**Hand-over note: visit to a university robotics workshop**

They teach robotics to engineering and art students and want a two-armed mobile manipulator: a driving base with a body and two arms at bench height. They will build 20 a year in their own workshop. Students assemble and repair it with hand tools. It works indoors, on dry, flat floors.

**Arms and hands**
- Each hand carries 0.25 kg, gripper included, taken at the mounting face, and can hold it out for a whole session.
- Reach is at least 450 mm from the shoulder pivot.
- The hand can push or draw an object 100 mm in a straight line.
- Hands work from 600 to 1000 mm above the floor.
- In front, the two hands come within 300 mm of each other, centre to centre. Each arm can also point straight out to its own side.
- The workshop's grippers are fixed with four M4 screws on 56 x 48 mm. Each has up to five small 6 V servos.

**Body**
- A laptop is the computer. It rides on top: up to 350 x 240 mm and 2 kg (20 N), 800 to 1000 mm above the floor, for someone standing.
- The robot weighs no more than 18 kg without the laptop, as two students carry it up steps.

**Driving**
- It moves at 0.15 to 0.25 m/s, no faster among people, and turns on the spot.
- It passes a door 800 mm clear with its arms to the front.
- It must not tip when both loaded arms reach out in front.

**Power and safety**
- It runs on 12 V, to suit their chargers, for a two-hour class.
- One stop button cuts every drive. Releasing it must start nothing.

---

## What the brief asks of the arms

The elbow is the hardest case. At full reach the tool face is 413 mm from the elbow, so the payload asks 0.25 x 9.81 x 0.413 = 1.0 N m. The forearm, estimated at 0.86 kg, adds about 1.2 N m. A large 6 V hobby servo gives 3.5 N m stalled but only 1 N m for good.

The shoulder turns about an upright axis, so gravity asks no torque of it. It does tilt the shaft, with about 3.4 N m.

## Choices that set the layout

| Question | Taken | Rejected |
|---|---|---|
| Plates | 6 mm plywood, about 4.1 kg/m² | 2 mm aluminium, 5.4 kg/m², with a bent flange at every joint |
| Mast | four 20 x 20 x 610 extrusions, 1.2 kg | plywood box 100 x 130: about the same mass, but it shuts in the cable trunk |
| Straight push | a screw-driven slide in the forearm | a second elbow: two servos must keep step, and 1° of error at 413 mm is 7 mm |
| Shoulder drive | servo beside the pivot, with a belt | servo in line with the pivot: it stands about 63 mm above or below the arm |
| Holding the elbow | servo and spring | servo alone: 2.2 N m against 1 N m |

## A low, heavy base

Two driven 127 mm wheels and a caster let it turn on the spot. The gearmotors turn at 27 rpm, so it drives at π x 0.127 x 27/60 = 0.18 m/s. Together they push with 2 x 1.5/0.0635 = 47 N. Rolling 20 kg at 3% resistance takes 6 N.

The wheel axle lies forward, at y 158, because the arms reach forward. The two 2.5 kg batteries lie about 162 mm behind it and alone hold the robot down with 8.0 N m. Both loaded arms, run out ahead, tip it with about 6.3 N m, even with each forearm's mass taken 200 mm beyond its elbow.

A bearing in each side box's outer wall carries the wheel close to its hub, so the motor mount is not peeled off the floor. Two M4 tie rods under the keel hold the side boxes together.

## Mast and chest

The columns are bolted at foot and head. A 20 N side push bends them by 20 x 610³/(12 x 69,000 x 4 x 7,500) = 0.2 mm, before any play in the joints. They put the lid at 874 mm and the elbows at 810 mm. The chest holds most of the electronics, and its lid carries the laptop on two gussets that run from wall to wall.

## Shoulder: belt and two bearings

The shaft runs in two bearings 50 mm apart, which turn the 3.4 N m into about 68 N on each. With the servo stalled, the overhung belt adds about 380 N on the upper one. Loaded and run out, the arm's inertia is about 0.12 kg m². Reaching 90°/s in 0.2 s takes 0.9 N m.

Two equal 18-tooth pulleys have a pitch radius of 14.3 mm, so a stalled servo pulls the belt with 3.5/0.0143 = 244 N. The 9 mm belt bears about 250 N. A bearing under the servo's pulley carries that pull. The belt runs 9 mm above the bearing's middle, so the shaft still has to steady the pulley, with up to 2.2 N m. An eccentric bush tensions the belt.

## Elbow: a spring takes half the load

The spring gives 24 N plus 2 N/mm and works on an 18 mm crank. With the forearm level it pulls 75 N at a lever of 16.9 mm, which is 1.26 N m. The servo keeps 0.94 N m. The worst angle is about 10° up, with 0.95 N m; at ±60° it is about 0.6 N m.

## Extension

A stepper with an 8 mm lead screw drives a carriage along three fixed rods, for 127 mm. Three moving rods carry the tool plate. With the forearm 60° up, the moving parts and payload weigh under 0.5 kg and need 4.3 N plus friction. The drive gives 60 N.

## Pieces and how they are made

At 20 robots a year, no piece repays a mould or a press tool.

| Pieces | Material | Process and what it asks |
|---|---|---|
| 37 kinds of plate | plywood | laser cut; tabs with 0.2 mm play; edge pilots drilled afterwards |
| One of these, the chest rear wall | plywood | as above, then routed to 2.5 mm for the rocker switch's barbs |
| Columns | aluminium 6063-T6 | sawn, core tapped M5 at the foot |
| Rods | aluminium 6061-T6 | tube sawn to one length, tapped M4 |
| Servo pulleys, pulley blocks, bushes, noses, carriages, assist wheels | PETG | filament printed; the nose's pivot wall lies along the layers |
| Tool plates | polycarbonate | routed, as a laser chars this thickness |
| Interface board | FR4 | two-layer board |

Bought parts include the motors, servos, wheels, caster, bearings, belts, springs, screw drives, fans, batteries, controller and all fasteners.

## Power, stop and leads

Two 12 V 8 Ah batteries run in parallel, each behind a 10 A fuse. With everything stalled the robot draws 19.5 A. The stop button drops a relay that feeds every drive. The relay pulls in again only when a separate start button is pressed. The stop button sits on the chest's rear wall, 840 mm from the floor, within reach of whoever stands at the laptop. On the tail it would be under 150 mm up, and one would have to stoop for it.

The trunk hangs between the columns, and its four power wires part at one keyed plug. Each arm's leads hang in loops below it, so they can follow both joints. A seven-pin socket on each forearm gives 6 V, ground and five servo signals.

## Assembly and service

1. Bolt the columns to the deck, then close the side boxes on the central box.
2. Fit outer walls, wheels and batteries.
3. Build the chest and set it on the columns. Eight bolts, all reached from outside, release it again once the trunk is unplugged.
4. Build each shoulder frame round its upper arm and slide it into the chest's side window.
5. Add the belts, forearms and springs, then boards and leads.

Three hinged lids open onto the batteries and electronics.

## Check against the brief

| Target | Verdict |
|---|---|
| 0.25 kg held for a session | not shown: 0.95 of 1 N m leaves 5%, on an estimated forearm mass and a nominal spring; measure both, and strengthen the spring if they ask more; to be tested warm |
| Reach 450 mm | met: 503 mm |
| Straight push 100 mm | met: 127 mm |
| Hands at 600 to 1000 mm | met: 562 to 1057 mm drawn in, more run out |
| Hands within 300 mm; arms sideways | met only from 43 mm of extension: 239 mm run out, but 331 mm drawn in; sideways met |
| Gripper screws and servos | screws met: four M4 holes on 56 x 48 mm; each hand has five signals, but its servos share 3 A: the workshop must give their stall current; to be tested |
| Laptop size, load and height | met: lid 418 x 284 mm, at 874 mm; 20 N bends it beside the gussets with at most 10 x 119/1,164 = 1 MPa, and plywood bears some 30 |
| 18 kg | 15 kg by the design estimate, nearer 16 kg summed by piece; to be weighed |
| 0.15 to 0.25 m/s, turning on the spot | met: 0.18 m/s |
| 800 mm door | met: 709 mm with arms straight ahead |
| No tipping forward | met: 8.0 against 6.3 N m |
| 12 V for two hours | 16 Ah at 4 A is 4 h nominal; to be tested |
| Stop, and no restart on release | met |
| Assembly and repair with hand tools | met for the screwed joints; bearings are bedded in epoxy, and inserts are melted in with a soldering iron |

Weak spots:
- The belt has only 2% in hand when the servo stalls, before its own pretension is counted. Pretension takes more than that, so a wider belt and pulleys, or a limit on the servo's torque, must come before release.
- There are no brakes. Without power a loaded forearm sinks onto its bumper, 60° down. The stop button causes this too: the force on a hand below must be worked out, and a brake added if it can hurt.
- Play of 0.35 mm in the carriage's 33 mm sleeves lets the tool face droop by up to 1.7 mm when run out.
- With the arm swung fully in, the elbow spring passes the chest's side by 1 mm. Swinging 1° too far closes that gap, so a shoulder stop, not in the model yet, has to be added.
- The rangefinders look ahead at 805 mm and miss low obstacles. Either a low pair is fitted as well, or the workshop is asked whether someone always watches the drive.

design.py (build123d, millimetres) builds the pieces and their assembly, and ends with product, the parts list, where each made piece names the folder of its shop programs. Its other words: bodies: what moves as one, the first standing still; joins: how the copies of a body hold; joints: a tree, each at 0 in the pose drawn; stops: copies that meet at the end of a range; couples: gears, screws, belts and cables; rolls: how it runs on the floor; springs: their two ends; cables: drawn only; order: each copy with the way it comes from, and how far; show: about six seconds of the product at work; along: threaded on before the wire is fixed; bends: pressed aside as the other moves; carries: the load of its use; yearly: how many are made in a year; spec: the ratings, loads, sizes and flows of such a product; drives: what moves each axis; tools: tool points with their payload. Part 1 of 4:

FILE: design.py
"""Multipurpose Mobile Manipulator Mk 1: a laser-cut plywood robot with two arms on a differential base.

+y is its front and +x its right. Plates are drawn flat, as they lie on the laser.
"""
import math
from collections import defaultdict, namedtuple

from build123d import *


CUT = Mode.SUBTRACT
X, Y, Z = Vector(1, 0, 0), Vector(0, 1, 0), Vector(0, 0, 1)
SIDES = {"right": 1, "left": -1}

# ---- Plywood and its joints
T = 6  # set to the measured thickness of each batch
PLAY = 0.2
EDGE_HOLE, EDGE_PILOT, EDGE_DEPTH = 2.4, 1.4, 11
M2_HOLE, M3_HOLE, M4_HOLE, M5_HOLE = 2.4, 3.4, 4.5, 5.5
PILOT_22, PILOT_25, PILOT_29 = 1.6, 1.8, 2.1
EDGE_SINK, M3_SINK, M4_SINK = 4, 6.8, 9.2
TEE_HOLE = 5.5  # for an M4 tee nut
WASHERS = {"Washer M3": (3.2, 7, 0.5), "Washer M4": (4.3, 9, 0.8), "Wide washer M3": (3.2, 9, 0.8), "Wide washer M4": (4.3, 12, 1),
           "Wide washer M5": (5.3, 15, 1.2), "Post washer": (5.3, 20, 1.5)}  # bore, outside, thickness
Seam = namedtuple("Seam", "tabs length screws")  # places along the line where two plates meet

# ---- Base; heights from the floor
SPINE_X = 50
SPINE_OUT = SPINE_X + T
TAIL_Y, NOSE_Y = -203, 192
TAIL_WALL_Y, NOSE_WALL_Y = -194, 171
KEEL_Z, DECK_Z = 70, 114
SPINE_PEAK, SPINE_END, TAIL_BOTTOM, SKIRT_Z = 180, 129, 60, 37
BULKHEAD_YS = (-84, -48, 65)
BOX_X = 197
BOX_MID = (SPINE_OUT + BOX_X + T) / 2
BOX_FLOOR_Z, BOX_TOP = 43, 120
BOX_REAR_Y, PARTITION_Y, BOX_FRONT_Y = -84, 75, 183
BOX_FOOT = 46
LID_SLOT, LID_SLOT_PITCH, LID_SLOT_Y = (80, 24), 44, 49
VENT_PITCH = 17.6
DECK_SEAM = Seam((-168, -118, -20, 40, 130), 24, (-143, 10, 95))
TAIL_SEAM = Seam((78, 102), 14, (90,))
TAIL_KEEL_SEAM = Seam((-27, 27), 22, (0,))
NOSE_SEAM = Seam((95,), 20, ())
BULKHEAD_SEAM = Seam((-19, 19), 18, ())
BOX_WALL_SEAM = Seam((64, 106), 16, (85,))
BOX_FLOOR_SEAM = Seam((-50, 20, 110, 155), 24, (-25, 55, 132))
BOX_ANGLE_YS, NOSE_ANGLE_XS = (-50, 112), (-30, 30)
TIE_YS, TIE_Z, TIE_L = (60, 130), KEEL_Z - 7, 130  # rods under the keel take the pull between the two side boxes
SPINE_PORTS, PORT_Z = (10, 122), 95  # ways for the battery and motor leads
TRUNK_Y, TRUNK_HOLE = 10, 26
BATTERY, BATTERY_X, BATTERY_Y = (94, 151, 65), 100, -80  # 12 V 8 Ah block on its side
BATTERY_TAB = (-57, 22)  # the plus tab, from the battery's middle
BATTERY_STRAP_Y, BATTERY_STRAP, BATTERY_PLUG = -5, (20, 1.5), (81, -24)
WHEEL_D, WHEEL_W, AXLE_Y = 127, 28, 158
AXLE_Z = WHEEL_D / 2
MOTOR_X, MOTOR_OFFSET, MOTOR_PCD = 191, 7, 31  # 37 mm gearmotor
MOUNT_T, MOUNT_PITCH, MOUNT_ROWS = 2, 30, (9, 26)
MOUNT_DROP = AXLE_Z - BOX_FLOOR_Z - T
HUB_D, HUB_L, HUB_PCD, HUB_START, WHEEL_WEB = 25, 10, 18, 14, 5
AXLE_SEAT = 16.5  # a bearing in the outer wall carries the wheel; the shaft lines it up while its epoxy sets
CASTER_Y, CASTER_D, CASTER_W, CASTER_TRAIL, CASTER_HOLES = -156, 51, 25, 18, (32, 50)
BUS_AT, FUSE_AT, DRIVER_AT = (-140, 106), (78, 32), (140, 107)  # under the battery lids
BUS_HOLES, FUSE_HOLES, DRIVER_HOLES = (68, 0), (0, 44), (48, 44)
BUS_WAYS, BUS_RAIL = (-21, -7, 7, 21), 6
SPACER_L = 6
HAND_HOLES, KEY_HOLE = [(-118, -93), (-25, 45)], 8  # in the keel

# ---- Columns: 20 series extrusion, slot 6, core for M5
COLUMN, COLUMN_L = 20, 610
COLUMN_X, COLUMN_YS = SPINE_X - COLUMN / 2, (-40, 70)
COLUMN_MID = sum(COLUMN_YS) / 2
SLOT_W, SLOT_LIP, SLOT_ROOM, SLOT_DEPTH, CORE_D, CORE_THREAD = 6.2, 1.8, 11, 6, 4.2, 14
ANGLE, ANGLE_W, ANGLE_T, ANGLE_HOLE = 20, 17, 3, 12
SPINE_BOLT_Z, GUSSET_BOLT_Z = 166, -118  # into the columns' outer slots, from the floor and from the chest's floor

# ---- Chest; heights from the top of its floor
CHEST_Z = 780
CHEST_X = 210
CHEST_OUT = CHEST_X + T
CHEST_REAR_Y, CHEST_FRONT_Y = -143, 142
SIDE_YS, SIDE_ZS = (-155, 152), (-16, 100)  # the elbow's spring passes the front edge when the arm is swung fully in
WALL_BOTTOM, REAR_TOP, LID_Z = -10, 84, 88
NECK_Z = DECK_Z + T + COLUMN_L - CHEST_Z
NECK_YS = (-66, 96)
GUSSET_TIP, GUSSET_TIP_YS = -135, (-44, 82)
GUSSET_SEAM = Seam((20, 60), 20, (40,))
CORNER_SEAM = Seam((19, 57), 24, (38,))
NECK_SEAM = Seam((-15, 45), 24, (-55, 15, 85))
CENTRE_FLOOR_SEAM = Seam((-30, 25), 24, ())
INNER_FLOOR_SEAM = Seam((-85, 75), 30, ())
OUTER_FLOOR_SEAM = Seam((-100, -50, 88), 35, (-75, 22))
CENTRE_WALL_SEAM = Seam((), 0, (-19, 19))
SIDE_WALL_SEAM = Seam((), 0, (116, 152))
MIDDLE_FOOT, SIDE_FOOT = 25, (102, 166)  # front and rear wall reach down in three feet, and the floors' fingers lie between them
CHEST_ANGLE_YS = (-122, 112)
FAN, FAN_DEPTH, FAN_HOLES = 80, 25, 71.5
FAN_X, FAN_Z, FLOOR_FAN_Y = 134, 41, 95
ROCKER_Z, ROCKER_CUT = 17, (13, 19.2)  # KCD1 rocker
ROCKER_PANEL, ROCKER_RECESS = 2.5, 26  # the wall is thinned from inside for its barbs
STOP_Z, STOP_D = 60, 16  # over the rocker, within reach of whoever stands at the laptop
RANGER_X, RANGER_Z, RANGER_PITCH, RANGER_CAN = 135, 25, 26, 16  # HC-SR04
RANGER_HOLES = [(-8, -20.5), (8, 20.5)]
HONEY_PITCH, HONEY_D, HONEY_Y = (25.4, 28), 18, -5
STRAP_Y, STRAP_W, STRAP_T, STRAP_Z = -6, 25, 1.2, 73
OVAL_YS, OVAL_Z = (-112, -80, -48), 66
LID_TAB_Y, LID_HOLE_XS, LID_HOLE_YS, LID_REAR_HOLE = -155, (-30, 0, 30), (112, 122, 132), (70, -93)
ARM_PORT, ARM_PORT_D = (128, 72), 30  # way for the arm's leads and their plugs
ARM_CLIPS, USB_CLIP, CLIP_REACH = [(126, 35, 6, -1), (133, 47, 4, 1)], (187, -100, 4, 1), 8  # x, y, bore, side of the bolt
BOARD, BOARD_R, BOARD_Y, BOARD_T, BOARD_HOLES = (90, 110), 3, -62, 1.6, (81, 101)
PORTS = {"6 V": (-27, 48), "converter": (-12, 48), "12 V": (3, 48), "5 V": (22, 48), "motor driver": (0, 33), "floor fan": (0, 24), "controller": (38, -14),
         "right ranger": (17, 33), "left ranger": (-17, 33), "right shoulder": (33, 23), "left shoulder": (-33, 23), "right elbow": (40, 23), "left elbow": (-40, 23),
         "right arm": (17, 12), "left arm": (-17, 12), "right fan": (24, -48), "left fan": (-24, -48)}  # the middles of its connectors
TERMINAL_PITCH, PIN_PITCH = 5.08, 2.54
MEGA_AT = (70, -63)  # its corner
MEGA_HOLES, MEGA_USB = [(5.1, 50.8), (11.4, 2.5), (86.4, 2.5), (87.6, 50.8)], (108, 15, 7)  # Arduino Mega 2560
MEGA_SUPPLY = (62.2, 50.8)  # midway between its 5V pin and the GND pin beside it
CONVERTER_AT, CONVERTER_HOLES = (-150, -62), (0, 66)
CHARGE_AT, START_AT, CONTROL_FUSE_AT = (-110, 20), (-105, -95), (-75, 5)
RELAY_AT, RELAY_HOLES, RELAY_TABS, RELAY_TOP = (-85, 72), (0, 60), (9, 18), 39
HINGE_X, HINGE_L, HINGE_LEAF, HINGE_T, HINGE_OFF, HINGE_HOLE, LID_OPEN = 130, 50, 20, 1.2, 1.5, (18, 15.5), 100
CATCH_X, CATCH_HOLE, STRIKE_HOLE = 76, (8, 15), (7, 21)

# ---- Large servo; heights from the bottom of its case, lengths from its shaft
SERVO_BACK, SERVO_FRONT, SERVO_W, SERVO_H, SERVO_BOSS, SERVO_BOSS_D = 50, 16, 30, 46, 53, 20
SERVO_EAR, SERVO_EAR_Z, SERVO_EAR_T = 9, 36, 3
SERVO_HOLES = [(x, y) for x in (-SERVO_BACK - SERVO_EAR / 2, SERVO_FRONT + SERVO_EAR / 2) for y in (-9, 9)]
SPLINE_D, SPLINE_TOP = 8, 58
HORN_D, HORN_PCD, HORN_TOP, HORN_T = 36, 28, 61, 3
HUB_HORN_D, HUB_HORN_PCD, HUB_HORN_TOP, HUB_HORN_T = 24, 16, 63, 6

# ---- Shoulder
PIVOT_X, PIVOT_Y = 300, 111
SHAFT_D, SHAFT_L, FLAT = 8, 89, 0.5
BEARING_D, BEARING_W, BEARING_FLANGE, SHIM_T = 16, 5, (18, 1.1), 0.9  # F688; the shims are picked to take up the end play
BEARING_SEAT = BEARING_D + 0.1  # plywood holds no close fit, so the ring is bedded in epoxy
LINK_GAP = 31  # between the upper arm's plates
SHOULDER_GAP = LINK_GAP + 2 * (T + BEARING_FLANGE[1] + SHIM_T)
SHOULDER_TOP = 2 * T + SHOULDER_GAP
SHOULDER_IN, SHOULDER_YS = 156, (38, 133)
SHOULDER_WING = [(CHEST_OUT, 8), (332, 80), (332, 142), (CHEST_OUT, 142)]
REAR_WEB_Y, FRONT_WEB_Y = SHOULDER_YS[0] + T / 2, SHOULDER_YS[1] - T / 2
REAR_WEB_END, FRONT_WEB_END = 240, 222
WEB_TOP_SEAM = Seam((186,), 18, (166, 205))
WEB_FOOT_SEAM = Seam((186,), 18, (205,))
SHOULDER_BOLTS, FRONT_SCREW = [(168, 108), (196, 108)], (185, 42)
ARM_MOUNT_X, ARM_ANGLE_YS = 183, (25, 130)
TEETH, BELT_PITCH, BELT_L, BELT_W, BELT_BACK = 18, 5, 250, 9, 1.9  # 5MGT bears 250 N; on these pulleys the stalled servo pulls 244
PULLEY_R = TEETH * BELT_PITCH / math.tau - 0.57
GROOVE_DEPTH, GROOVE_FLOOR, GROOVE_MOUTH, GROOVE_R, TIP_R = 2.05, 2.6, 3.2, 1.45, 0.5  # 5MGT
BELT_SPAN, BELT_SLANT, BELT_Z = (BELT_L - TEETH * BELT_PITCH) / 2, 37, T + HUB_HORN_TOP + 8
SERVO_X = PIVOT_X - BELT_SPAN * math.cos(math.radians(BELT_SLANT))
SERVO_Y = PIVOT_Y - BELT_SPAN * math.sin(math.radians(BELT_SLANT))
RED_FLANGE = 35
RED_BORE, RED_BEARING_D, RED_BEARING_W, RED_BEARING_TOP = 25, 32, 4, BELT_Z - 2.5  # 6705
BLOCK_D, BLOCK_T, BLOCK_BACK, BLOCK_PIVOT, BLOCK_BUSH = 40, 9, 18, (17.5, -23), (-5, 35)  # from the servo's shaft
BUSH_D, BUSH_THROW, BUSH_HEX, BUSH_HEAD = 14, 3, 17, 4
TAKE_UP, SERVO_SLOT = 1.5, 4.3  # travel each way along the belt, and width of the slots for the servo's screws

# ---- Upper arm; x from the shoulder axis, y toward the inner side, z from the elbow axis
ARM_Z = CHEST_Z + SHOULDER_TOP / 2
ELBOW_X = 90
LINK_EDGE = [(-30, 33), (-12, 33), (-4, 29), (16, 29), (25, 36), (58, 36), (66, 24), (ELBOW_X + 5, 24)]
LINK_WEB_Y = 17
LINK_SEAM = Seam((-12, 10), 14, (26,))
NOSE_R, NOSE_SIDE, NOSE_SCREW, LEAD_Y, LEAD_W = 30, 35, (50, 30), 19, 9
LEAD_PLUG = (10, 4)
LEAD_WINDOW = (LEAD_PLUG[0] + 1.5, LEAD_PLUG[1] + 3)
BUMPER_X, BUMPER_D, BUMPER_H = 44, 9, 5  # it meets the forearm's bottom this far from the elbow
ANCHOR_X, SPRING_Y = -6, 55.7
ASSIST_D, ASSIST_T, ASSIST_PCD, ASSIST_SPIGOT, CRANK_R, CRANK_ANGLE = 48, 6, 26, 12, 18, 80
SPRING_D, SPRING_WIRE, SPRING_L = 14, 1.8, 63.5  # of its 34 coils 29 work, and the others grip two screwed-in eye plugs
SPRING_FREE, SPRING_RATE, SPRING_INITIAL = 79, 2, 24  # inside the eyes; it pulls 39 to 99 N, and the wire's shear stays under a third of its tensile strength
EYE_D, EYE_BORE, EYE_T, GROOVE_D = 11.5, 7.4, 2, 3.6
PIVOT_L, PIVOT_HEAD = 10, (10, 3)

# ---- Forearm; x from the elbow axis
FORE_Y, FORE_Z, FORE_SIDE = 36, 24, 36
FORE_START, FORE_FULL, FORE_END, FORE_ROOT_R = 38, 50, 266, 22
FORE_SEAM = Seam((80, 118, 197, 235), 20, (99, 216))
FORE_END_SEAM = Seam((0,), 20, (-20, 20))
SIDE_HOLE_XS, TIP_HOLE_X, TIP_HOLE_D = (207, 238), 254, 12
SMALL_FAN, SMALL_FAN_DEPTH, SMALL_FAN_HOLES, SMALL_FAN_X = 40, 10, 32, 58
STEPPER_X, STEPPER, STEPPER_L, STEPPER_HOLES, STEPPER_PILOT = 97, 42.3, 40, 31, 22  # NEMA 17
SCREW_D, SCREW_L, LEAD, STROKE = 8, 150, 8, 127  # Tr8x8
NUT_PCD, NUT_FLANGE = 16, 3.5
CARRIAGE_X, CARRIAGE_T = STEPPER_X + T + 3, 10
ROD_D, ROD_BORE, ROD_L, ROD_THREAD = 6.35, 3.15, FORE_END - STEPPER_X - T, 13
FIXED_RODS, ROD_HOLE = [(-28, -15), (-28, 15), (28, 0)], 4.1  # close holes locate the guide
MOVING_RODS = [(20, -15), (20, 15), (-16, 0)]
ROD_WASHER = "Wide washer M4"  # spreads the clamp of each moving rod over the plastic
SEAT_D, SEAT_T = WASHERS[ROD_WASHER][1] + 0.5, WASHERS[ROD_WASHER][2]
ADAPTER, ADAPTER_R, ADAPTER_X = (72, 64), 8, CARRIAGE_X + CARRIAGE_T + ROD_L + SEAT_T
ADAPTER_T, ADAPTER_SINK, TOOL_HOLES = 6, 3.5, (56, 48)
SOCKET_X, SOCKET_D, SOCKET_L = 43, 12, 17  # GX12, behind the stepper, where the carriage never comes
SWITCH_HOLES, SWITCH_TRIP, SWITCH_OVERTRAVEL = 9.5, 14.5, 1  # SS-5GL2 pattern: it trips with its roller 14.5 from its holes, just before the carriage meets its stop
SWITCH_X, ROLLER_AT, SWITCH_NOTCH = CARRIAGE_X + SWITCH_OVERTRAVEL - SWITCH_TRIP, 4, 21
SWITCH_TAB = 8  # pitch of its three tabs; the outer two are common and the normally closed contact
LOOM_X, LOOM_HOLES, LOOM_BODY, LOOM_GRIP = 48, 42, (9, 28, 8), 12

# ---- Pose and ranges: shoulders from straight sideways toward the front, elbows from level
SWING = {"right": 31, "left": -40}
LIFT = {"right": 42, "left": 46}
SWING_RANGE, LIFT_RANGE = (-50, 111), (-60, 60)
# Speeds are without load, and a servo holds its rated torque for good. At full reach and payload the elbow asks 2.2 N m: the spring leaves the servo under 1 at every angle.
SERVO_DRIVE = {"rated": 1, "peak": 3.5, "speed": 240}


# ======================================================================== Features
def grid(pitch, at=(0, 0)):
    """The corners of a hole pattern; a pitch of 0 leaves a pair."""
    return sorted({(at[0] + i * pitch[0] / 2, at[1] + j * pitch[1] / 2) for i in (-1, 1) for j in (-1, 1)})


def polar(radius, angle, at=(0, 0)):
    return at[0] + radius * math.cos(math.radians(angle)), at[1] + radius * math.sin(math.radians(angle))


def swung(point, angle):
    return polar(point[1], angle + 90, polar(point[0], angle))


def ring(pcd, count=4, start=45, at=(0, 0)):
    return [polar(pcd / 2, start + 360 * k / count, at) for k in range(count)]


def panel(x0, x1, y0, y1, radius=0, mode=Mode.ADD):
    with Locations(((x0 + x1) / 2, (y0 + y1) / 2)):
        if radius:
            RectangleRounded(abs(x1 - x0), abs(y1 - y0), radius, mode=mode)
        else:
            Rectangle(abs(x1 - x0), abs(y1 - y0), mode=mode)


def contour(points):
    """A face through corners (x, y) or (x, y, radius)."""
    face = Face(Wire.make_polygon([p[:2] for p in points]))
    for x, y, radius in (p for p in points if len(p) == 3):
        face = face.fillet_2d(radius, [face.vertices().sort_by_distance((x, y, 0))[0]])
    return face if face.normal_at().Z > 0 else -face


def holes(points, d):
    if points:
        with Locations(*points):
            Circle(d / 2, mode=CUT)


def vents(points, length, width, angle=0):
    with Locations(*points):
        SlotOverall(length, width, rotation=angle, mode=CUT)


def chevron(x, y, spread, length, angle):
    """Two slanted vents, mirrored about x."""
    for side in (-1, 1):
        with Locations((x + side * spread, y)):
            Rectangle(length, 5, rotation=-side * angle, mode=CUT)


def on_line(places, x, y):
    return [(x, p) if y is None else (p, y) for p in places]


def tabs(seam, x=None, y=None, play=0, mode=Mode.ADD):
    """Tabs on the line x or y, the middle of the plate that they enter."""
    size = (T + play, seam.length + play)
    if seam.tabs:
        with Locations(*on_line(seam.tabs, x, y)):
            Rectangle(*(size if y is None else size[::-1]), mode=mode)


def slots(seam, x=None, y=None):
    """Slots and screw holes for the plate whose middle is the line x or y."""
    tabs(seam, x, y, PLAY, CUT)
    holes(on_line(seam.screws, x, y), EDGE_HOLE)


def peg(d, start, way, length, mode=Mode.ADD):
    with Locations(Plane(start, z_dir=way)):
        Cylinder(d / 2, length, align=(Align.CENTER, Align.CENTER, Align.MIN), mode=mode)


def pilots(seam, way, x=None, y=None):
    """Pilot holes for the seam's screws, drilled along way into the edge x or y."""
    for p in on_line(seam.screws, x, y):
        peg(EDGE_PILOT, (*p, T / 2), way, EDGE_DEPTH, CUT)


def sinks(points, z, way, d, head):
    """Countersinks of 90 degrees in the face z, which looks along way."""
    with Locations(*[Plane((*p, z), z_dir=way) for p in points]):
        Cone(d / 2, head / 2, (head - d) / 2, align=(Align.CENTER, Align.CENTER, Align.MAX), mode=CUT)


def block(x0, x1, y0, y1, z0, z1, mode=Mode.ADD):
    with Locations(((x0 + x1) / 2, (y0 + y1) / 2, (z0 + z1) / 2)):
        Box(abs(x1 - x0), abs(y1 - y0), abs(z1 - z0), mode=mode)


def disc(d, z0, z1, at=((0, 0),), mode=Mode.ADD):
    with Locations(*[(*p, (z0 + z1) / 2) for p in at]):
        Cylinder(d / 2, abs(z1 - z0), mode=mode)


def turned(profile, mode=Mode.ADD):
    """Revolves corners (radius, z) about the z axis."""
    revolve(Plane.XZ * contour(profile), Axis.Z, mode=mode)


MOTOR_HOLES = [polar(MOTOR_PCD / 2, a, (0, MOTOR_OFFSET)) for a in (30, 150, 210, 330)]
COLUMNS = [(x, y) for x in (-COLUMN_X, COLUMN_X) for y in COLUMN_YS]
COLUMN_BOLTS = [(x, y + math.copysign(COLUMN / 2 + ANGLE_HOLE, COLUMN_MID - y)) for x, y in COLUMNS]
SHOULDER_SERVO_BOLTS = [(SERVO_X + x, SERVO_Y + y) for x, y in SERVO_HOLES]
INNER_SERVO_BOLTS, OUTER_SERVO_BOLTS = SHOULDER_SERVO_BOLTS[:2], SHOULDER_SERVO_BOLTS[2:]
ARM_MOUNT_BOLTS = grid((MOUNT_PITCH, 0), (ARM_MOUNT_X, SHOULDER_YS[0] - MOUNT_T - MOUNT_ROWS[1]))
MOTOR_BOLTS = [p for row in MOUNT_ROWS for p in grid((0, MOUNT_PITCH), (MOTOR_X - row, AXLE_Y))]
MEGA_SCREWS = [(MEGA_AT[0] + x, MEGA_AT[1] + y) for x, y in MEGA_HOLES]
BLOCK_BOLTS = [(SERVO_X + x, SERVO_Y + y) for x, y in (BLOCK_PIVOT, BLOCK_BUSH)]
BUSH_SLANT = math.degrees(math.atan2(BLOCK_BUSH[1] - BLOCK_PIVOT[1], BLOCK_BUSH[0] - BLOCK_PIVOT[0]))
LINK_SCREWS = grid((0, 2 * LINK_WEB_Y), (LINK_SEAM.screws[0], 0)) + grid((0, 2 * NOSE_SCREW[1]), (NOSE_SCREW[0], 0))
ASSIST_HOLES = ring(ASSIST_PCD, 4, 45)


def hinge_holes(x, edge, way):
    """Screw places of a hinge leaf that runs along way from the plate's edge."""
    return grid((2 * HINGE_HOLE[0], 0), (x, edge + way * (HINGE_HOLE[1] - HINGE_OFF)))


def clip_hole(x, y, bore, side):
    return x + side * CLIP_REACH, y


def catch_holes(x, lid_z):
    return grid((2 * CATCH_HOLE[0], 0), (x, lid_z - CATCH_HOLE[1]))


def strike_holes(x, wall_y):
    return grid((2 * STRIKE_HOLE[0], 0), (x, wall_y + T / 2 + STRIKE_HOLE[1]))


# ======================================================================== Base plates
def make_spine():
    """Side of the central box, drawn in y and z; its peak is bolted to the columns."""
    belly = BOX_REAR_Y - 1.5 * T
    with BuildPart() as spine:
        with BuildSketch():
            add(contour([(TAIL_Y, TAIL_BOTTOM, 4), (belly, TAIL_BOTTOM), (belly, SKIRT_Z, 3), (NOSE_Y, SKIRT_Z, 4), (NOSE_Y, SPINE_END, 6),
                         (COLUMN_YS[1] + COLUMN / 2, SPINE_PEAK, 10), (COLUMN_YS[0] - COLUMN / 2, SPINE_PEAK, 10), (TAIL_Y, SPINE_END, 6)]))
            for z in (KEEL_Z, DECK_Z):
                slots(DECK_SEAM, y=z + T / 2)
            slots(TAIL_SEAM, x=TAIL_WALL_Y)
            slots(NOSE_SEAM, x=NOSE_WALL_Y)
            slots(BOX_FLOOR_SEAM, y=BOX_FLOOR_Z + T / 2)
            for y in (BOX_REAR_Y, PARTITION_Y, BOX_FRONT_Y):
                slots(BOX_WALL_SEAM, x=y)
            holes([(y, BOX_FLOOR_Z + T + ANGLE_HOLE) for y in BOX_ANGLE_YS], M4_HOLE)
            holes([(y, TIE_Z) for y in TIE_YS] + [(y, SPINE_BOLT_Z) for y in COLUMN_YS], M4_HOLE)
            holes([(y, PORT_Z) for y in SPINE_PORTS], 22)
        extrude(amount=T)
    return spine.part


def make_deck():
    """Top of the central box; the columns stand on it."""
    rear = TAIL_WALL_Y - T
    with BuildPart() as deck:
        with BuildSketch():
            add(contour([(-SPINE_X, rear), (-30, rear), (-20, rear - 7, 5), (20, rear - 7, 5), (30, rear), (SPINE_X, rear),
                         (SPINE_X, NOSE_Y - T), (-SPINE_X, NOSE_Y - T)]))
            for side in (-1, 1):
                tabs(DECK_SEAM, x=side * (SPINE_X + T / 2))
            for y in BULKHEAD_YS:
                slots(BULKHEAD_SEAM, y=y)
            vents([(0, 118), (0, 154)], 62, 24)
            holes([(0, TRUNK_Y)], TRUNK_HOLE)
            holes(COLUMNS, M5_HOLE)
            holes(COLUMN_BOLTS, M4_HOLE)
        extrude(amount=T)
        for side in (-1, 1):
            pilots(DECK_SEAM, -side * X, x=side * SPINE_X)
    return deck.part


def make_keel():
    """Floor of the central box, on the caster; the caster's bolts, leads and column screws are reached through it"""
    rear = TAIL_WALL_Y + T / 2
    with BuildPart() as keel:
        with BuildSketch():
            panel(-SPINE_X, SPINE_X, rear, NOSE_WALL_Y + T / 2)
            for side in (-1, 1):
                tabs(DECK_SEAM, x=side * (SPINE_X + T / 2))
            tabs(TAIL_KEEL_SEAM, y=TAIL_WALL_Y)
            for y in BULKHEAD_YS:
                slots(BULKHEAD_SEAM, y=y)
            holes(grid(CASTER_HOLES, (0, CASTER_Y)) + [(x, NOSE_WALL_Y - T / 2 - ANGLE_HOLE) for x in NOSE_ANGLE_XS], M4_HOLE)
            for y0, y1 in HAND_HOLES:
                panel(-28, 28, y0, y1, 8, CUT)
            holes(COLUMNS + COLUMN_BOLTS, KEY_HOLE)
        extrude(amount=T)
        for side in (-1, 1):
            pilots(DECK_SEAM, -side * X, x=side * SPINE_X)
        pilots(TAIL_KEEL_SEAM, Y, y=rear)
    return keel.part


def make_caster_block():
    """Packs the caster down to the wheels' height"""
    with BuildPart() as packer:
        with BuildSketch():
            RectangleRounded(CASTER_HOLES[0] + 18, CASTER_HOLES[1] + 18, 5)
            holes(grid(CASTER_HOLES), M4_HOLE)
        extrude(amount=T)
    return packer.part


def make_bulkhead():
    """Props the deck on the keel; the leads pass through its window"""
    with BuildPart() as bulkhead:
        with BuildSketch():
            panel(-31, 31, KEEL_Z + T, DECK_Z)
            for z in (KEEL_Z, DECK_Z):
                tabs(BULKHEAD_SEAM, y=z + T / 2)
            panel(-20, 20, PORT_Z - 11, PORT_Z + 11, 5, CUT)
        extrude(amount=T)
    return bulkhead.part


def make_tail_wall():
    with BuildPart() as wall:
        with BuildSketch():
            panel(-SPINE_X, SPINE_X, TAIL_BOTTOM + 2, DECK_Z)
            for side in (-1, 1):
                tabs(TAIL_SEAM, x=side * (SPINE_X + T / 2))
            slots(TAIL_KEEL_SEAM, y=KEEL_Z + T / 2)
            chevron(0, 95, 23, 30, -42)
        extrude(amount=T)
        for side in (-1, 1):
            pilots(TAIL_SEAM, -side * X, x=side * SPINE_X)
    return wall.part


def make_nose_wall():
    """Closes the central box at the front"""
    with BuildPart() as wall:
        with BuildSketch():
            panel(-SPINE_X, SPINE_X, KEEL_Z + T, DECK_Z)
            for side in (-1, 1):
                tabs(NOSE_SEAM, x=side * (SPINE_X + T / 2))
            holes([(x, KEEL_Z + T + ANGLE_HOLE) for x in NOSE_ANGLE_XS], M4_HOLE)
        extrude(amount=T)
    return wall.part


def make_box_floor():
    """Floor of a side box: battery and fuse behind the partition; gearmotor, and bus bar or motor driver, before it."""
    strap_w, strap_t = BATTERY_STRAP
    with BuildPart() as floor:
        with BuildSketch():
            panel(SPINE_OUT, BOX_X, BOX_REAR_Y - T / 2, BOX_FRONT_Y + T / 2)
            for x in (SPINE_OUT - T / 2, BOX_X + T / 2):
                tabs(BOX_FLOOR_SEAM, x=x)
            for y in (BOX_REAR_Y, PARTITION_Y, BOX_FRONT_Y):
                slots(Seam((BOX_MID,), BOX_FOOT, ()), y=y)
            for x0, x1 in ((BATTERY_X - 5, BATTERY_X), (BATTERY_X + BATTERY[0], BOX_X)):
                panel(x0, x1, BATTERY_STRAP_Y - strap_w / 2 - 1, BATTERY_STRAP_Y + strap_w / 2 + 1, mode=CUT)
            holes(MOTOR_BOLTS + [(SPINE_OUT + ANGLE_HOLE, y) for y in BOX_ANGLE_YS], M4_HOLE)
            holes([(-x, y) for x, y in grid(BUS_HOLES, BUS_AT)] + grid(FUSE_HOLES, FUSE_AT) + grid(DRIVER_HOLES, DRIVER_AT), M3_HOLE)
        extrude(amount=T)
        pilots(BOX_FLOOR_SEAM, X, x=SPINE_OUT)
        pilots(BOX_FLOOR_SEAM, -X, x=BOX_X)
    return floor.part


def box_wall_blank():
    panel(SPINE_OUT, BOX_X, BOX_FLOOR_Z + T, BOX_TOP)
    tabs(Seam((BOX_MID,), BOX_FOOT, ()), y=BOX_FLOOR_Z + T / 2)
    for x in (SPINE_OUT - T / 2, BOX_X + T / 2):
        tabs(BOX_WALL_SEAM, x=x)


def box_wall_pilots():
    pilots(BOX_WALL_SEAM, X, x=SPINE_OUT)
    pilots(BOX_WALL_SEAM, -X, x=BOX_X)


def make_box_rear_wall():
    with BuildPart() as wall:
        with BuildSketch():
            box_wall_blank()
            chevron(BOX_MID, 92, 23, 33, 40)
            holes(catch_holes(CATCH_X, BOX_TOP), PILOT_22)
        extrude(amount=T)
        box_wall_pilots()
    return wall.part


def make_box_partition():
    """Keeps the battery off the motor"""
    with BuildPart() as wall:
        with BuildSketch():
            box_wall_blank()
            vents([(BOX_MID, 90)], 70, 24)
        extrude(amount=T)
        box_wall_pilots()
    return wall.part


def make_box_front_wall():
    with BuildPart() as wall:
        with BuildSketch():
            box_wall_blank()
            holes(hinge_holes(BOX_MID, BOX_TOP + T, -1), M3_HOLE)
        extrude(amount=T)
        box_wall_pilots()
    return wall.part


def make_box_outer_wall():
    with BuildPart() as wall:
        with BuildSketch():
            panel(BOX_REAR_Y - 1.5 * T, BOX_FRONT_Y + 1.5 * T, SKIRT_Z, BOX_TOP, 3)
            slots(BOX_FLOOR_SEAM, y=BOX_FLOOR_Z + T / 2)
            for y in (BOX_REAR_Y, PARTITION_Y, BOX_FRONT_Y):
                slots(BOX_WALL_SEAM, x=y)
            vents([(-68 + k * VENT_PITCH, 82) for k in range(8)], 42, 7, 90)
            holes([(AXLE_Y, AXLE_Z)], AXLE_SEAT)
        extrude(amount=T)
    return wall.part


def make_battery_lid():
    """It opens past the heads of the column bolts."""
    x0, x1, rear, front = SPINE_OUT + 4, BOX_X + T, BOX_REAR_Y - T, BOX_FRONT_Y + T / 2
    with BuildPart() as lid:
        with BuildSketch():
            add(contour([(x0, rear, 2), (BOX_MID - 28, rear), (BOX_MID - 18, rear - 8, 5), (BOX_MID + 18, rear - 8, 5), (BOX_MID + 28, rear),
                         (x1, rear, 2), (x1, front, 2), (x0, front, 2)]))
            vents([(BOX_MID, LID_SLOT_Y + k * LID_SLOT_PITCH) for k in range(-2, 3)], *LID_SLOT)
            holes(hinge_holes(BOX_MID, front, -1), M3_HOLE)
            holes(strike_holes(CATCH_X, BOX_REAR_Y), PILOT_22)
        extrude(amount=T)
    return lid.part


def column_section():
    half, neck, room = COLUMN / 2, SLOT_W / 2, SLOT_ROOM / 2
    groove = [(-neck, half + 1), (-neck, half - SLOT_LIP), (-room, half - SLOT_LIP), (-room, half - SLOT_LIP - 1.4), (-2.7, half - SLOT_DEPTH)]
    with BuildSketch() as section:
        RectangleRounded(COLUMN, COLUMN, 1)
        with PolarLocations(0, 4):
            add(contour(groove + [(-x, y) for x, y in groove[::-1]]), mode=CUT)
        Circle(CORE_D / 2, mode=CUT)
    return section.sketch


def make_column():
    with BuildPart() as column:
        extrude(column_section(), amount=COLUMN_L)
        disc(5, 0, CORE_THREAD, mode=CUT)
    return column.part


# ======================================================================== Chest plates
CHEST_IN_YS = (CHEST_REAR_Y + T / 2, CHEST_FRONT_Y - T / 2)


def fingers(*spans):
    """A floor's fingers under both walls, each from one x to another."""
    for x0, x1 in spans:
        panel(x0, x1, CHEST_REAR_Y - T / 2, CHEST_FRONT_Y + T / 2)


def floor_pilots(seam):
    pilots(seam, Y, y=CHEST_IN_YS[0])
    pilots(seam, -Y, y=CHEST_IN_YS[1])


def make_gusset():
    """Runs through the chest from wall to wall and reaches down beside the columns, to which it is bolted."""
    rear, front = CHEST_IN_YS
    with BuildPart() as gusset:
        with BuildSketch():
            add(contour([(rear, LID_Z), (rear, WALL_BOTTOM), (GUSSET_TIP_YS[0], GUSSET_TIP, 6), (GUSSET_TIP_YS[1], GUSSET_TIP, 6), (front, WALL_BOTTOM), (front, LID_Z)]))
            for y in (CHEST_REAR_Y, CHEST_FRONT_Y):
                tabs(GUSSET_SEAM, x=y)
                panel(y - T / 2, y + T / 2, -T, 0)
            slots(NECK_SEAM, y=NECK_Z + T / 2)
            slots(CENTRE_FLOOR_SEAM, y=-T / 2)
            slots(INNER_FLOOR_SEAM, y=-T / 2)
            panel(-108, -8, 20, 70, 10, CUT)
            panel(8, 98, 20, 70, 10, CUT)
            holes([(y, ANGLE_HOLE) for y in CHEST_ANGLE_YS] + [(y, GUSSET_BOLT_Z) for y in COLUMN_YS], M4_HOLE)
        extrude(amount=T)
        pilots(GUSSET_SEAM, X, x=rear)
        pilots(GUSSET_SEAM, -X, x=front)
    return gusset.part


def make_neck_plate():
    """Lies on the columns, between the gussets"""
    with BuildPart() as neck:
        with BuildSketch():
            panel(-SPINE_X, SPINE_X, *NECK_YS)
            for side in (-1, 1):
                tabs(NECK_SEAM, x=side * (SPINE_X + T / 2))
            holes(COLUMN_BOLTS, TEE_HOLE)
            holes([(0, TRUNK_Y)], TRUNK_HOLE)
        extrude(amount=T)
        for side in (-1, 1):
            pilots(NECK_SEAM, -side * X, x=side * SPINE_X)
    return neck.part


def make_centre_floor():
    """Carries the interface board and the third fan over the neck"""
    with BuildPart() as floor:
        with BuildSketch():
            panel(-SPINE_X, SPINE_X, *CHEST_IN_YS)
            fingers((-SPINE_X, -MIDDLE_FOOT), (MIDDLE_FOOT, SPINE_X))
            for side in (-1, 1):
                tabs(CENTRE_FLOOR_SEAM, x=side * (SPINE_X + T / 2))
            holes([(0, TRUNK_Y)], TRUNK_HOLE)
            holes([(0, FLOOR_FAN_Y)], FAN - 8)
            holes(grid((FAN_HOLES, FAN_HOLES), (0, FLOOR_FAN_Y)), M4_HOLE)
            holes(grid(BOARD_HOLES, (0, BOARD_Y)), M3_HOLE)
        extrude(amount=T)
        floor_pilots(CENTRE_WALL_SEAM)
    return floor.part


def side_floor(fixings, ports=()):
    """Floor beside the gussets; the left one is turned over."""
    with BuildPart() as floor:
        with BuildSketch():
            panel(SPINE_OUT, CHEST_X, *CHEST_IN_YS)
            fingers((SPINE_OUT, SIDE_FOOT[0]), (SIDE_FOOT[1], CHEST_X))
            tabs(INNER_FLOOR_SEAM, x=SPINE_OUT - T / 2)
            tabs(OUTER_FLOOR_SEAM, x=CHEST_X + T / 2)
            panel(CHEST_X - 6, CHEST_X, STRAP_Y - STRAP_W / 2 - 1, STRAP_Y + STRAP_W / 2 + 1, mode=CUT)
            holes([ARM_PORT], ARM_PORT_D)
            holes(INNER_SERVO_BOLTS, 12)  # for a key
            holes(list(ports), SOCKET_D + PLAY)
            holes(SHOULDER_BOLTS + ARM_MOUNT_BOLTS + [(SPINE_OUT + ANGLE_HOLE, y) for y in CHEST_ANGLE_YS], M4_HOLE)
            holes(fixings + [clip_hole(*clip) for clip in ARM_CLIPS], M3_HOLE)
        extrude(amount=T)
        pilots(OUTER_FLOOR_SEAM, -X, x=CHEST_X)
        floor_pilots(SIDE_WALL_SEAM)
    return floor.part


def make_right_floor():
    return side_floor(MEGA_SCREWS + [clip_hole(*USB_CLIP)])


def make_left_floor():
    fixings = grid(CONVERTER_HOLES, CONVERTER_AT) + grid(RELAY_HOLES, RELAY_AT) + grid(FUSE_HOLES, CONTROL_FUSE_AT)
    return side_floor([(-x, y) for x, y in fixings], [(-x, y) for x, y in (CHARGE_AT, START_AT)])


def chest_wall_blank(top):
    play = PLAY / 2
    panel(-CHEST_X, CHEST_X, play, top)
    panel(play - MIDDLE_FOOT, MIDDLE_FOOT - play, WALL_BOTTOM, play)
    slots(CENTRE_WALL_SEAM, y=-T / 2)
    for side in (-1, 1):
        panel(side * (SIDE_FOOT[0] + play), side * (SIDE_FOOT[1] - play), WALL_BOTTOM, play)
        tabs(CORNER_SEAM, x=side * (CHEST_X + T / 2))
        slots(GUSSET_SEAM, x=side * (SPINE_X + T / 2))
        holes([(side * x, -T / 2) for x in SIDE_WALL_SEAM.screws], EDGE_HOLE)


def make_chest_rear_wall():
    """Two barred fan openings, slanted vents, the rocker switch and, above it, the stop button."""
    with BuildPart() as wall:
        with BuildSketch():
            chest_wall_blank(REAR_TOP)
            for side in (-1, 1):
                x = side * FAN_X
                panel(x - 38, x + 38, FAN_Z - 37, FAN_Z + 37, 28, CUT)
                panel(x - 39, x + 39, FAN_Z - 3, FAN_Z + 3)
                holes(grid((FAN_HOLES, FAN_HOLES), (x, FAN_Z)), M4_HOLE)
                holes(catch_holes(side * CATCH_X, LID_Z), PILOT_22)
            chevron(0, 61, 25, 35, 44)
            holes([(0, STOP_Z)], STOP_D + PLAY)
            with Locations((0, ROCKER_Z)):
                Rectangle(*ROCKER_CUT, mode=CUT)
        extrude(amount=T)
        disc(ROCKER_RECESS, 0, T - ROCKER_PANEL, ((0, ROCKER_Z),), CUT)
        for side in (-1, 1):
            pilots(CORNER_SEAM, -side * X, x=side * CHEST_X)
    return wall.part


def make_chest_front_wall():
    """Carries the lid's hinges; the rangefinders look through it."""
    with BuildPart() as wall:
        with BuildSketch():
            chest_wall_blank(LID_Z)
            for side in (-1, 1):
                holes(grid((0, RANGER_PITCH), (side * RANGER_X, RANGER_Z)), RANGER_CAN + 0.4)
                holes([(side * RANGER_X - x, RANGER_Z + z) for x, z in RANGER_HOLES], M2_HOLE)
                holes(hinge_holes(side * HINGE_X, LID_Z + T, -1), M3_HOLE)
                holes([(side * FRONT_SCREW[0], FRONT_SCREW[1])], M4_HOLE)
        extrude(amount=T)
        for side in (-1, 1):
            pilots(CORNER_SEAM, -side * X, x=side * CHEST_X)
    return wall.part


def make_chest_side():
    """The shoulder frame enters through its window."""
    with BuildPart() as wall:
        with BuildSketch():
            panel(*SIDE_YS, *SIDE_ZS, 6)
            for y in (CHEST_REAR_Y, CHEST_FRONT_Y):
                slots(CORNER_SEAM, x=y)
            slots(OUTER_FLOOR_SEAM, y=-T / 2)
            panel(SHOULDER_YS[0] - PLAY, SHOULDER_YS[1] + PLAY, 0, SHOULDER_TOP + 2.5, mode=CUT)
            panel(48, 121, STRAP_Z - 3, STRAP_Z + 13, 2, CUT)
            panel(STRAP_Y - 15, STRAP_Y + 15, STRAP_Z, STRAP_Z + 6, 1, CUT)
            vents([(y, OVAL_Z) for y in OVAL_YS], 22, 12)
            vents([(-120 + k * 18.5, 27) for k in range(7)], 38, 8, 90)
            holes([(y, SHOULDER_TOP + ANGLE_HOLE) for y in ARM_ANGLE_YS] + [(ARM_ANGLE_YS[0], T + ANGLE_HOLE)], M4_HOLE)
        extrude(amount=T)
    return wall.part


def make_chest_lid():
    """A honeycomb of vents under the laptop, and three slots each side for its straps."""
    half, rear, front = CHEST_X - 1, CHEST_REAR_Y + 4, CHEST_FRONT_Y + T / 2
    with BuildPart() as lid:
        with BuildSketch():
            add(contour([(-half, rear, 2), (-62, rear), (-52, LID_TAB_Y, 5), (52, LID_TAB_Y, 5), (62, rear), (half, rear, 2), (half, front, 2), (-half, front, 2)]))
            for column in range(-4, 5):
                count = 5 if column % 2 else 4
                holes([(column * HONEY_PITCH[0], HONEY_Y + (k - (count - 1) / 2) * HONEY_PITCH[1]) for k in range(count)], HONEY_D)
            holes([(x, y) for x in LID_HOLE_XS for y in LID_HOLE_YS], M3_HOLE)
            for side in (-1, 1):
                for x in (151, 172, 193):
                    panel(side * x - 5, side * x + 5, STRAP_Y - 15, STRAP_Y + 15, 2, CUT)
                holes(hinge_holes(side * HINGE_X, front, -1), M3_HOLE)
                holes(strike_holes(side * CATCH_X, CHEST_REAR_Y), PILOT_22)
                holes([(side * LID_REAR_HOLE[0], LID_REAR_HOLE[1])], M3_HOLE)
        extrude(amount=T)
    return lid.part


# ======================================================================== Shoulder
def shoulder_blank(seam):
    rear, front = SHOULDER_YS
    a, b, c, d = SHOULDER_WING
    add(contour([(SHOULDER_IN, rear), (CHEST_OUT, rear), a, (*b, 5), (*c, 5), d, (CHEST_OUT, front), (SHOULDER_IN, front)]))
    for y in (REAR_WEB_Y, FRONT_WEB_Y):
        slots(seam, y=y)
    holes([(PIVOT_X, PIVOT_Y)], BEARING_SEAT)


def make_upper_shoulder_plate():
    """Holds the pulley block and the upper bearing, and so takes the belt's pull."""
    with BuildPart() as plate:
        with BuildSketch():
            shoulder_blank(WEB_TOP_SEAM)
            holes([(SERVO_X, SERVO_Y)], SERVO_BOSS_D + 2 * TAKE_UP + 1)
            holes(BLOCK_BOLTS, TEE_HOLE)
            holes([(CHEST_OUT + ANGLE_HOLE, y) for y in ARM_ANGLE_YS], M4_HOLE)
        extrude(amount=T)
    return plate.part


def lower_shoulder_plate(face, way):
    """The servo follows the pulley block in its slots; the webs' screws are sunk on the face that lies on the chest's floor."""
    with BuildPart() as plate:
        with BuildSketch():
            shoulder_blank(WEB_FOOT_SEAM)
            vents(SHOULDER_SERVO_BOLTS, M3_HOLE + 2 * TAKE_UP, SERVO_SLOT, BELT_SLANT)
            holes(SHOULDER_BOLTS, TEE_HOLE)
            holes([(CHEST_OUT + ANGLE_HOLE, ARM_ANGLE_YS[0])], M4_HOLE)
        extrude(amount=T)
        sinks([(x, y) for x in WEB_FOOT_SEAM.screws for y in (REAR_WEB_Y, FRONT_WEB_Y)], face, way, EDGE_HOLE, EDGE_SINK)
    return plate.part


def make_right_lower_shoulder_plate():
    return lower_shoulder_plate(0, -Z)


def make_left_lower_shoulder_plate():
    return lower_shoulder_plate(T, Z)


def shoulder_web(end, fixings, d):
    with BuildPart() as web:
        with BuildSketch():
            panel(SHOULDER_IN, end, T, T + SHOULDER_GAP)
            tabs(WEB_FOOT_SEAM, y=T / 2)
            tabs(WEB_TOP_SEAM, y=SHOULDER_TOP - T / 2)
            holes(fixings, d)
        extrude(amount=T)
        pilots(WEB_FOOT_SEAM, Y, y=T)
        pilots(WEB_TOP_SEAM, -Y, y=T + SHOULDER_GAP)
    return web.part


def make_rear_shoulder_web():
    return shoulder_web(REAR_WEB_END, [(ARM_MOUNT_X + x, MOUNT_DROP + z) for x, z in MOTOR_HOLES], PILOT_29)


def make_front_shoulder_web():
    return shoulder_web(FRONT_WEB_END, [FRONT_SCREW], TEE_HOLE)


def make_right_pulley_block():
    """Its bearing takes the belt's pull off the servo's shaft. It swings on one bolt, and the tension bush turns in its slot; drawn about the shaft"""
    top = RED_BEARING_TOP - SHOULDER_TOP
    with BuildPart() as support:
        extrude(contour([(-BLOCK_BACK, -9), (22, -34, 7), (38, 28, 10), (2, 49, 10), (-16.5, 49, 10), (-BLOCK_BACK, 9)]), amount=BLOCK_T)
        disc(BLOCK_D, 0, top)
        block(-BLOCK_D, -BLOCK_BACK, -BLOCK_D, BLOCK_D, 0, top, CUT)
        seat, floor = RED_BEARING_D / 2 + 0.1, top - RED_BEARING_W
        turned([(0, 0), (seat - 1.3, 0), (seat - 1.3, floor), (seat, floor), (seat, top - 0.4), (seat + 0.4, top), (0, top)], CUT)
        with BuildSketch():
            with Locations(BLOCK_PIVOT):
                Circle(2.15)
            with Locations(BLOCK_BUSH):
                SlotCenterToCenter(2 * BUSH_THROW + 1, BUSH_D + PLAY, rotation=BUSH_SLANT)
        extrude(amount=BLOCK_T, mode=CUT)
    return support.part


def make_left_pulley_block():
    with BuildPart() as support:
        add(mirror(make_right_pulley_block(), Plane.YZ, mode=Mode.PRIVATE))
    return support.part


def make_tension_bush():
    """Eccentric on the block's second bolt; drawn at mid travel, from where a ring spanner moves the pulley 1.3 each way.
    Then the block's two bolts are tightened from above, and the servo's four screws from below"""
    with BuildPart() as bush:
        with BuildSketch():
            with Locations((BUSH_THROW, 0)):
                RegularPolygon(BUSH_HEX / 2, 6, major_radius=False)
        extrude(amount=BUSH_HEAD)
        disc(BUSH_D, 0.3 - BLOCK_T, 0, ((BUSH_THROW, 0),))
        chamfer(bush.edges().sort_by(Axis.Z)[0], 0.4)
        disc(4.3, -BLOCK_T, BUSH_HEAD, mode=CUT)
    return bush.part


def pulley_teeth():
    """Round-bottomed grooves that flare to rounded tips."""
    floor, flare = PULLEY_R - GROOVE_DEPTH, (GROOVE_MOUTH - GROOVE_FLOOR) / 2
    flank = [(floor, GROOVE_FLOOR / 2, GROOVE_R), (PULLEY_R + GROOVE_DEPTH, GROOVE_MOUTH / 2 + flare)]
    with BuildSketch() as teeth:
        Circle(PULLEY_R)
        with PolarLocations(0, TEETH):
            add(contour(flank + [(x, -y, *radius) for x, y, *radius in flank[::-1]]), mode=CUT)
        fillet([v for v in teeth.vertices() if math.hypot(v.X, v.Y) > PULLEY_R - 0.01], TIP_R)
    return teeth.sketch


RED_BASE = BELT_Z - 0.5 - T - HUB_HORN_TOP
RED_TOP = RED_BASE + BELT_W + 3.2


def make_servo_pulley():
    """Its hub is bedded in the block's bearing and screwed to the horn; a key reaches the horn's screw down its bore."""
    hub, rim = RED_BORE / 2 - 0.05, PULLEY_R + 1.2
    with BuildPart() as pulley:
        turned([(0, -1.5), (2.7, -1.5), (3, -1.2), (3, 0), (hub - 0.5, 0), (hub, 0.5), (hub, RED_BASE - 1.6), (rim, RED_BASE - 1.6), (rim, RED_BASE - 1.2), (PULLEY_R, RED_BASE), (0, RED_BASE)])
        extrude(Plane.XY.offset(RED_BASE) * pulley_teeth(), amount=BELT_W + 1)
        disc(RED_FLANGE, RED_BASE + BELT_W + 1, RED_TOP)
        disc(3, -2, RED_TOP, mode=CUT)
        disc(M3_HOLE, 0, RED_TOP, ring(HUB_HORN_PCD), CUT)
    return pulley.part

# ======================================================================== Upper arm
def link_blank():
    add(contour([(x, -y, 5 if k == 0 else 2) for k, (x, y) in enumerate(LINK_EDGE)] + [(x, y, 5 if k == 0 else 2) for k, (x, y) in enumerate(LINK_EDGE)][::-1]))
    for side in (-1, 1):
        slots(LINK_SEAM, y=side * LINK_WEB_Y)
    holes([(0, 0)], SHAFT_D + PLAY)
    holes(LINK_SCREWS[2:], EDGE_HOLE)


def make_link_top():
    """The shaft's hub hangs under it; all screws are sunk, as they pass under the shoulder plate."""
    with BuildPart() as plate:
        with BuildSketch():
            link_blank()
            holes(ring(HUB_PCD), M3_HOLE)
        extrude(amount=T)
        sinks(ring(HUB_PCD), T, Z, M3_HOLE, M3_SINK)
        sinks(LINK_SCREWS, T, Z, EDGE_HOLE, EDGE_SINK)
    return plate.part


def make_link_bottom():
    with BuildPart() as plate:
        with BuildSketch():
            link_blank()
        extrude(amount=T)
        sinks(LINK_SCREWS, 0, -Z, EDGE_HOLE, EDGE_SINK)
    return plate.part


def link_web(bolts, d):
    half = LINK_GAP / 2
    with BuildPart() as web:
        with BuildSketch():
            panel(-24, ELBOW_X - SERVO_BACK - PLAY, -half, half)
            for side in (-1, 1):
                tabs(LINK_SEAM, y=side * (half + T / 2))
            holes(bolts, d)
        extrude(amount=T)
        for side in (-1, 1):
            pilots(LINK_SEAM, -side * Y, y=side * half)
    return web.part


def make_outer_link_web():
    """The elbow servo's rear ear is bolted to it."""
    return link_web([(ELBOW_X + x, z) for x, z in SERVO_HOLES[:2]], M3_HOLE)


def make_inner_link_web():
    """Carries the spring's anchor."""
    return link_web([(ANCHOR_X, 0)], M5_HOLE)


NOSE_WALL = NOSE_SIDE - (HORN_TOP - FORE_Y) - 0.3
NOSE_SEAT = NOSE_SIDE - (HORN_TOP - FORE_Y) + SERVO_EAR_Z
BUMPER_SEAT = -FORE_Z - T - BUMPER_H


def make_elbow_nose():
    """Wraps the servo's front and inner side, and holds the pivot screw. Drawn about the elbow axis, on its inner face."""
    half, high, lead = LINK_GAP / 2, LINK_GAP / 2 + T, NOSE_SIDE - LEAD_Y
    pad = [swung(p, LIFT_RANGE[0]) for p in ((BUMPER_X - 6, BUMPER_SEAT), (BUMPER_X + 6, BUMPER_SEAT), (BUMPER_X + 6, BUMPER_SEAT - 9))]
    jamb, eave = LEAD_WINDOW[0] / 2, lead + LEAD_WINDOW[1] / 2
    window = [(jamb, eave - LEAD_WINDOW[1]), (jamb, eave), (LEAD_W / 2, eave + jamb - LEAD_W / 2)]
    with BuildPart() as nose:
        with BuildSketch():
            Circle(NOSE_R)
            panel(5.3, NOSE_R, -high, high, mode=Mode.INTERSECT)
        extrude(amount=NOSE_SIDE + LINK_EDGE[-1][1])
        block(0, SERVO_FRONT + 0.3, -half, half, NOSE_WALL, 70, CUT)
        block(0, NOSE_R, -half, half, NOSE_SEAT, 70, CUT)
        block(NOSE_SCREW[0] - ELBOW_X - 6, 6, -half, half, 0, NOSE_WALL)
        extrude(contour([(2, -half), pad[0], pad[1], (*pad[2], 3), (-23, -50, 10), (-23, -half)]), amount=NOSE_WALL)  # the fin carries the forearm's bumper
        disc(6, 0, NOSE_WALL, mode=CUT)
        disc(PILOT_29 + 0.3, NOSE_SEAT - 12, NOSE_SEAT, SERVO_HOLES[2:], CUT)
        with BuildSketch(Plane.YZ.offset(SERVO_FRONT)):  # the window passes the servo's plug; its roof slopes in to a bridge that prints
            add(contour(window + [(-y, z) for y, z in window[::-1]]))
        extrude(amount=NOSE_R - SERVO_FRONT, mode=CUT)
        block(SERVO_FRONT, SERVO_FRONT + 4.3, -LEAD_W / 2, LEAD_W / 2, lead, NOSE_SEAT, CUT)  # its lead lies here while the nose slides on
        for side in (-1, 1):
            peg(1.6, (NOSE_SCREW[0] - ELBOW_X, side * half, NOSE_SIDE - NOSE_SCREW[1]), -side * Y, EDGE_DEPTH, CUT)
    return nose.part


def make_left_elbow_nose():
    with BuildPart() as nose:
        add(mirror(make_elbow_nose(), Plane.XZ, mode=Mode.PRIVATE))
    return nose.part


def make_assist_wheel():
    """Its spigot is the forearm's bush on the pivot screw; the spring's pin takes the upper of two seats.
    Drawn on its outer face, where all heads are sunk to let the spring pass."""
    rim, spigot, bore, head = ASSIST_D / 2, ASSIST_SPIGOT / 2, 3.15, PIVOT_HEAD[0] / 2 + 0.5
    sunk, end = PIVOT_HEAD[1] - 0.2, ASSIST_T + T + 0.7
    with BuildPart() as wheel:
        turned([(head, 0), (rim, 0), (rim, 1.5), (rim - 1.2, 3), (rim, 4.5), (rim, ASSIST_T), (spigot, ASSIST_T), (spigot, end), (bore, end), (bore, sunk + head - bore), (head, sunk)])
        disc(2.9, 0, ASSIST_T, ASSIST_HOLES, CUT)
        sinks(ASSIST_HOLES, 0, -Z, 2.9, 5)
        disc(5, 0, ASSIST_T, [polar(CRANK_R, side * CRANK_ANGLE) for side in (-1, 1)], CUT)
    return wheel.part


# ======================================================================== Forearm
def forearm_side_blank():
    x, y = polar(FORE_ROOT_R, 106)
    add(contour([(x, -y), (FORE_FULL, -FORE_SIDE, 15), (FORE_END, -FORE_SIDE, 5), (FORE_END, FORE_SIDE, 5), (FORE_FULL, FORE_SIDE, 15), (x, y)]))
    Circle(FORE_ROOT_R)
    for side in (-1, 1):
        slots(FORE_SEAM, y=side * (FORE_Z + T / 2))
    vents([(105 + k * VENT_PITCH, 0) for k in range(6)], 29, 7, 90)


def make_outer_forearm_side():
    """Screwed to the elbow horn; carries the stepper's fan and the home switch."""
    with BuildPart() as plate:
        with BuildSketch():
            forearm_side_blank()
            holes(ring(HORN_PCD, 8, 0), M3_HOLE)
            holes([(0, 0)], 7)
            holes([(SMALL_FAN_X, 0)], SMALL_FAN - 6)
            holes(grid((SMALL_FAN_HOLES, SMALL_FAN_HOLES), (SMALL_FAN_X, 0)), PILOT_29)
            holes(grid((0, SWITCH_HOLES), (SWITCH_X, 0)), PILOT_22)
            holes([(TIP_HOLE_X, 0)], TIP_HOLE_D)
            holes([(x, 0) for x in SIDE_HOLE_XS], M3_HOLE)
        extrude(amount=T)
    return plate.part


def make_inner_forearm_side():
    """Closes the forearm, and carries the assist wheel and the tool socket; a gripper's lead hangs from there in a loop."""
    with BuildPart() as plate:
        with BuildSketch():
            forearm_side_blank()
            holes([(0, 0)], ASSIST_SPIGOT + 0.5)
            holes(ASSIST_HOLES, PILOT_25)
            holes([(SOCKET_X, 0)], SOCKET_D + PLAY)
            panel(SMALL_FAN_X - 4, SMALL_FAN_X + 18, -9, 9, 2, CUT)
        extrude(amount=T)
    return plate.part


def forearm_deck(notched):
    with BuildPart() as plate:
        with BuildSketch():
            panel(FORE_START, FORE_END, -FORE_Y, FORE_Y)
            for side in (-1, 1):
                tabs(FORE_SEAM, y=side * (FORE_Y + T / 2))
            tabs(FORE_END_SEAM, x=FORE_END + T / 2)
            vents([(91 + k * VENT_PITCH, 0) for k in range(8)], 38, 8, 90)
            holes([(STEPPER_X + T / 2, 0)], EDGE_HOLE)
            if notched:
                panel(FORE_START, LOOM_X + LOOM_BODY[0] / 2 + 0.4, -LOOM_BODY[1] / 2 - 0.4, LOOM_BODY[1] / 2 + 0.4, mode=CUT)
                holes(grid((0, LOOM_HOLES), (LOOM_X, 0)), PILOT_22)
        extrude(amount=T)
        for side in (-1, 1):
            pilots(FORE_SEAM, -side * Y, y=side * FORE_Y)
        pilots(FORE_END_SEAM, -X, x=FORE_END)
    return plate.part


def make_forearm_top():
    return forearm_deck(False)


def make_forearm_bottom():
    """The loom's socket is screwed into its notch from outside"""
    return forearm_deck(True)


def make_stepper_plate():
    """Holds the stepper and the fixed rods; the home switch stands in its notch"""
    with BuildPart() as plate:
        with BuildSketch():
            Rectangle(2 * FORE_Y, 2 * FORE_Z)
            holes([(0, 0)], STEPPER_PILOT + 0.6)
            holes(grid((STEPPER_HOLES, STEPPER_HOLES)), M3_HOLE)
            holes(FIXED_RODS, ROD_HOLE)
            panel(-FORE_Y, SWITCH_T + 1 - FORE_Y, -SWITCH_NOTCH / 2, SWITCH_NOTCH / 2, mode=CUT)
        extrude(amount=T)
        for side in (-1, 1):
            pilots(Seam((), 0, (0,)), -side * Y, y=side * FORE_Z)
    return plate.part


def make_forearm_front():
    """The moving rods slide in it."""
    with BuildPart() as plate:
        with BuildSketch():
            RectangleRounded(2 * (FORE_Y + T), 2 * FORE_SIDE, 8)
            holes(FIXED_RODS, ROD_HOLE)
            holes(MOVING_RODS, ROD_D + 0.45)
            for side in (-1, 1):
                slots(FORE_END_SEAM, y=side * (FORE_Z + T / 2))
        extrude(amount=T)
    return plate.part


def make_carriage():
    """Its three sleeves slide on the fixed rods and end the stroke at the front plate"""
    length = FORE_END - CARRIAGE_X - STROKE
    with BuildPart() as carriage:
        with BuildSketch():
            RectangleRounded(2 * FORE_Y - 2, 2 * FORE_Z - 3, 4)
            holes([(0, 0)], 10.5)
            holes(ring(NUT_PCD), M3_HOLE)
            holes(MOVING_RODS, M4_HOLE)
            holes([(0, -15), (0, 15)], 8)
        extrude(amount=CARRIAGE_T)
        disc(11, CARRIAGE_T, length, FIXED_RODS)
        disc(ROD_D + 0.35, 0, length, FIXED_RODS, CUT)
        disc(SEAT_D, CARRIAGE_T - SEAT_T, CARRIAGE_T, MOVING_RODS, CUT)
        sinks(MOVING_RODS, 0, -Z, M4_HOLE, M4_SINK)
    return carriage.part
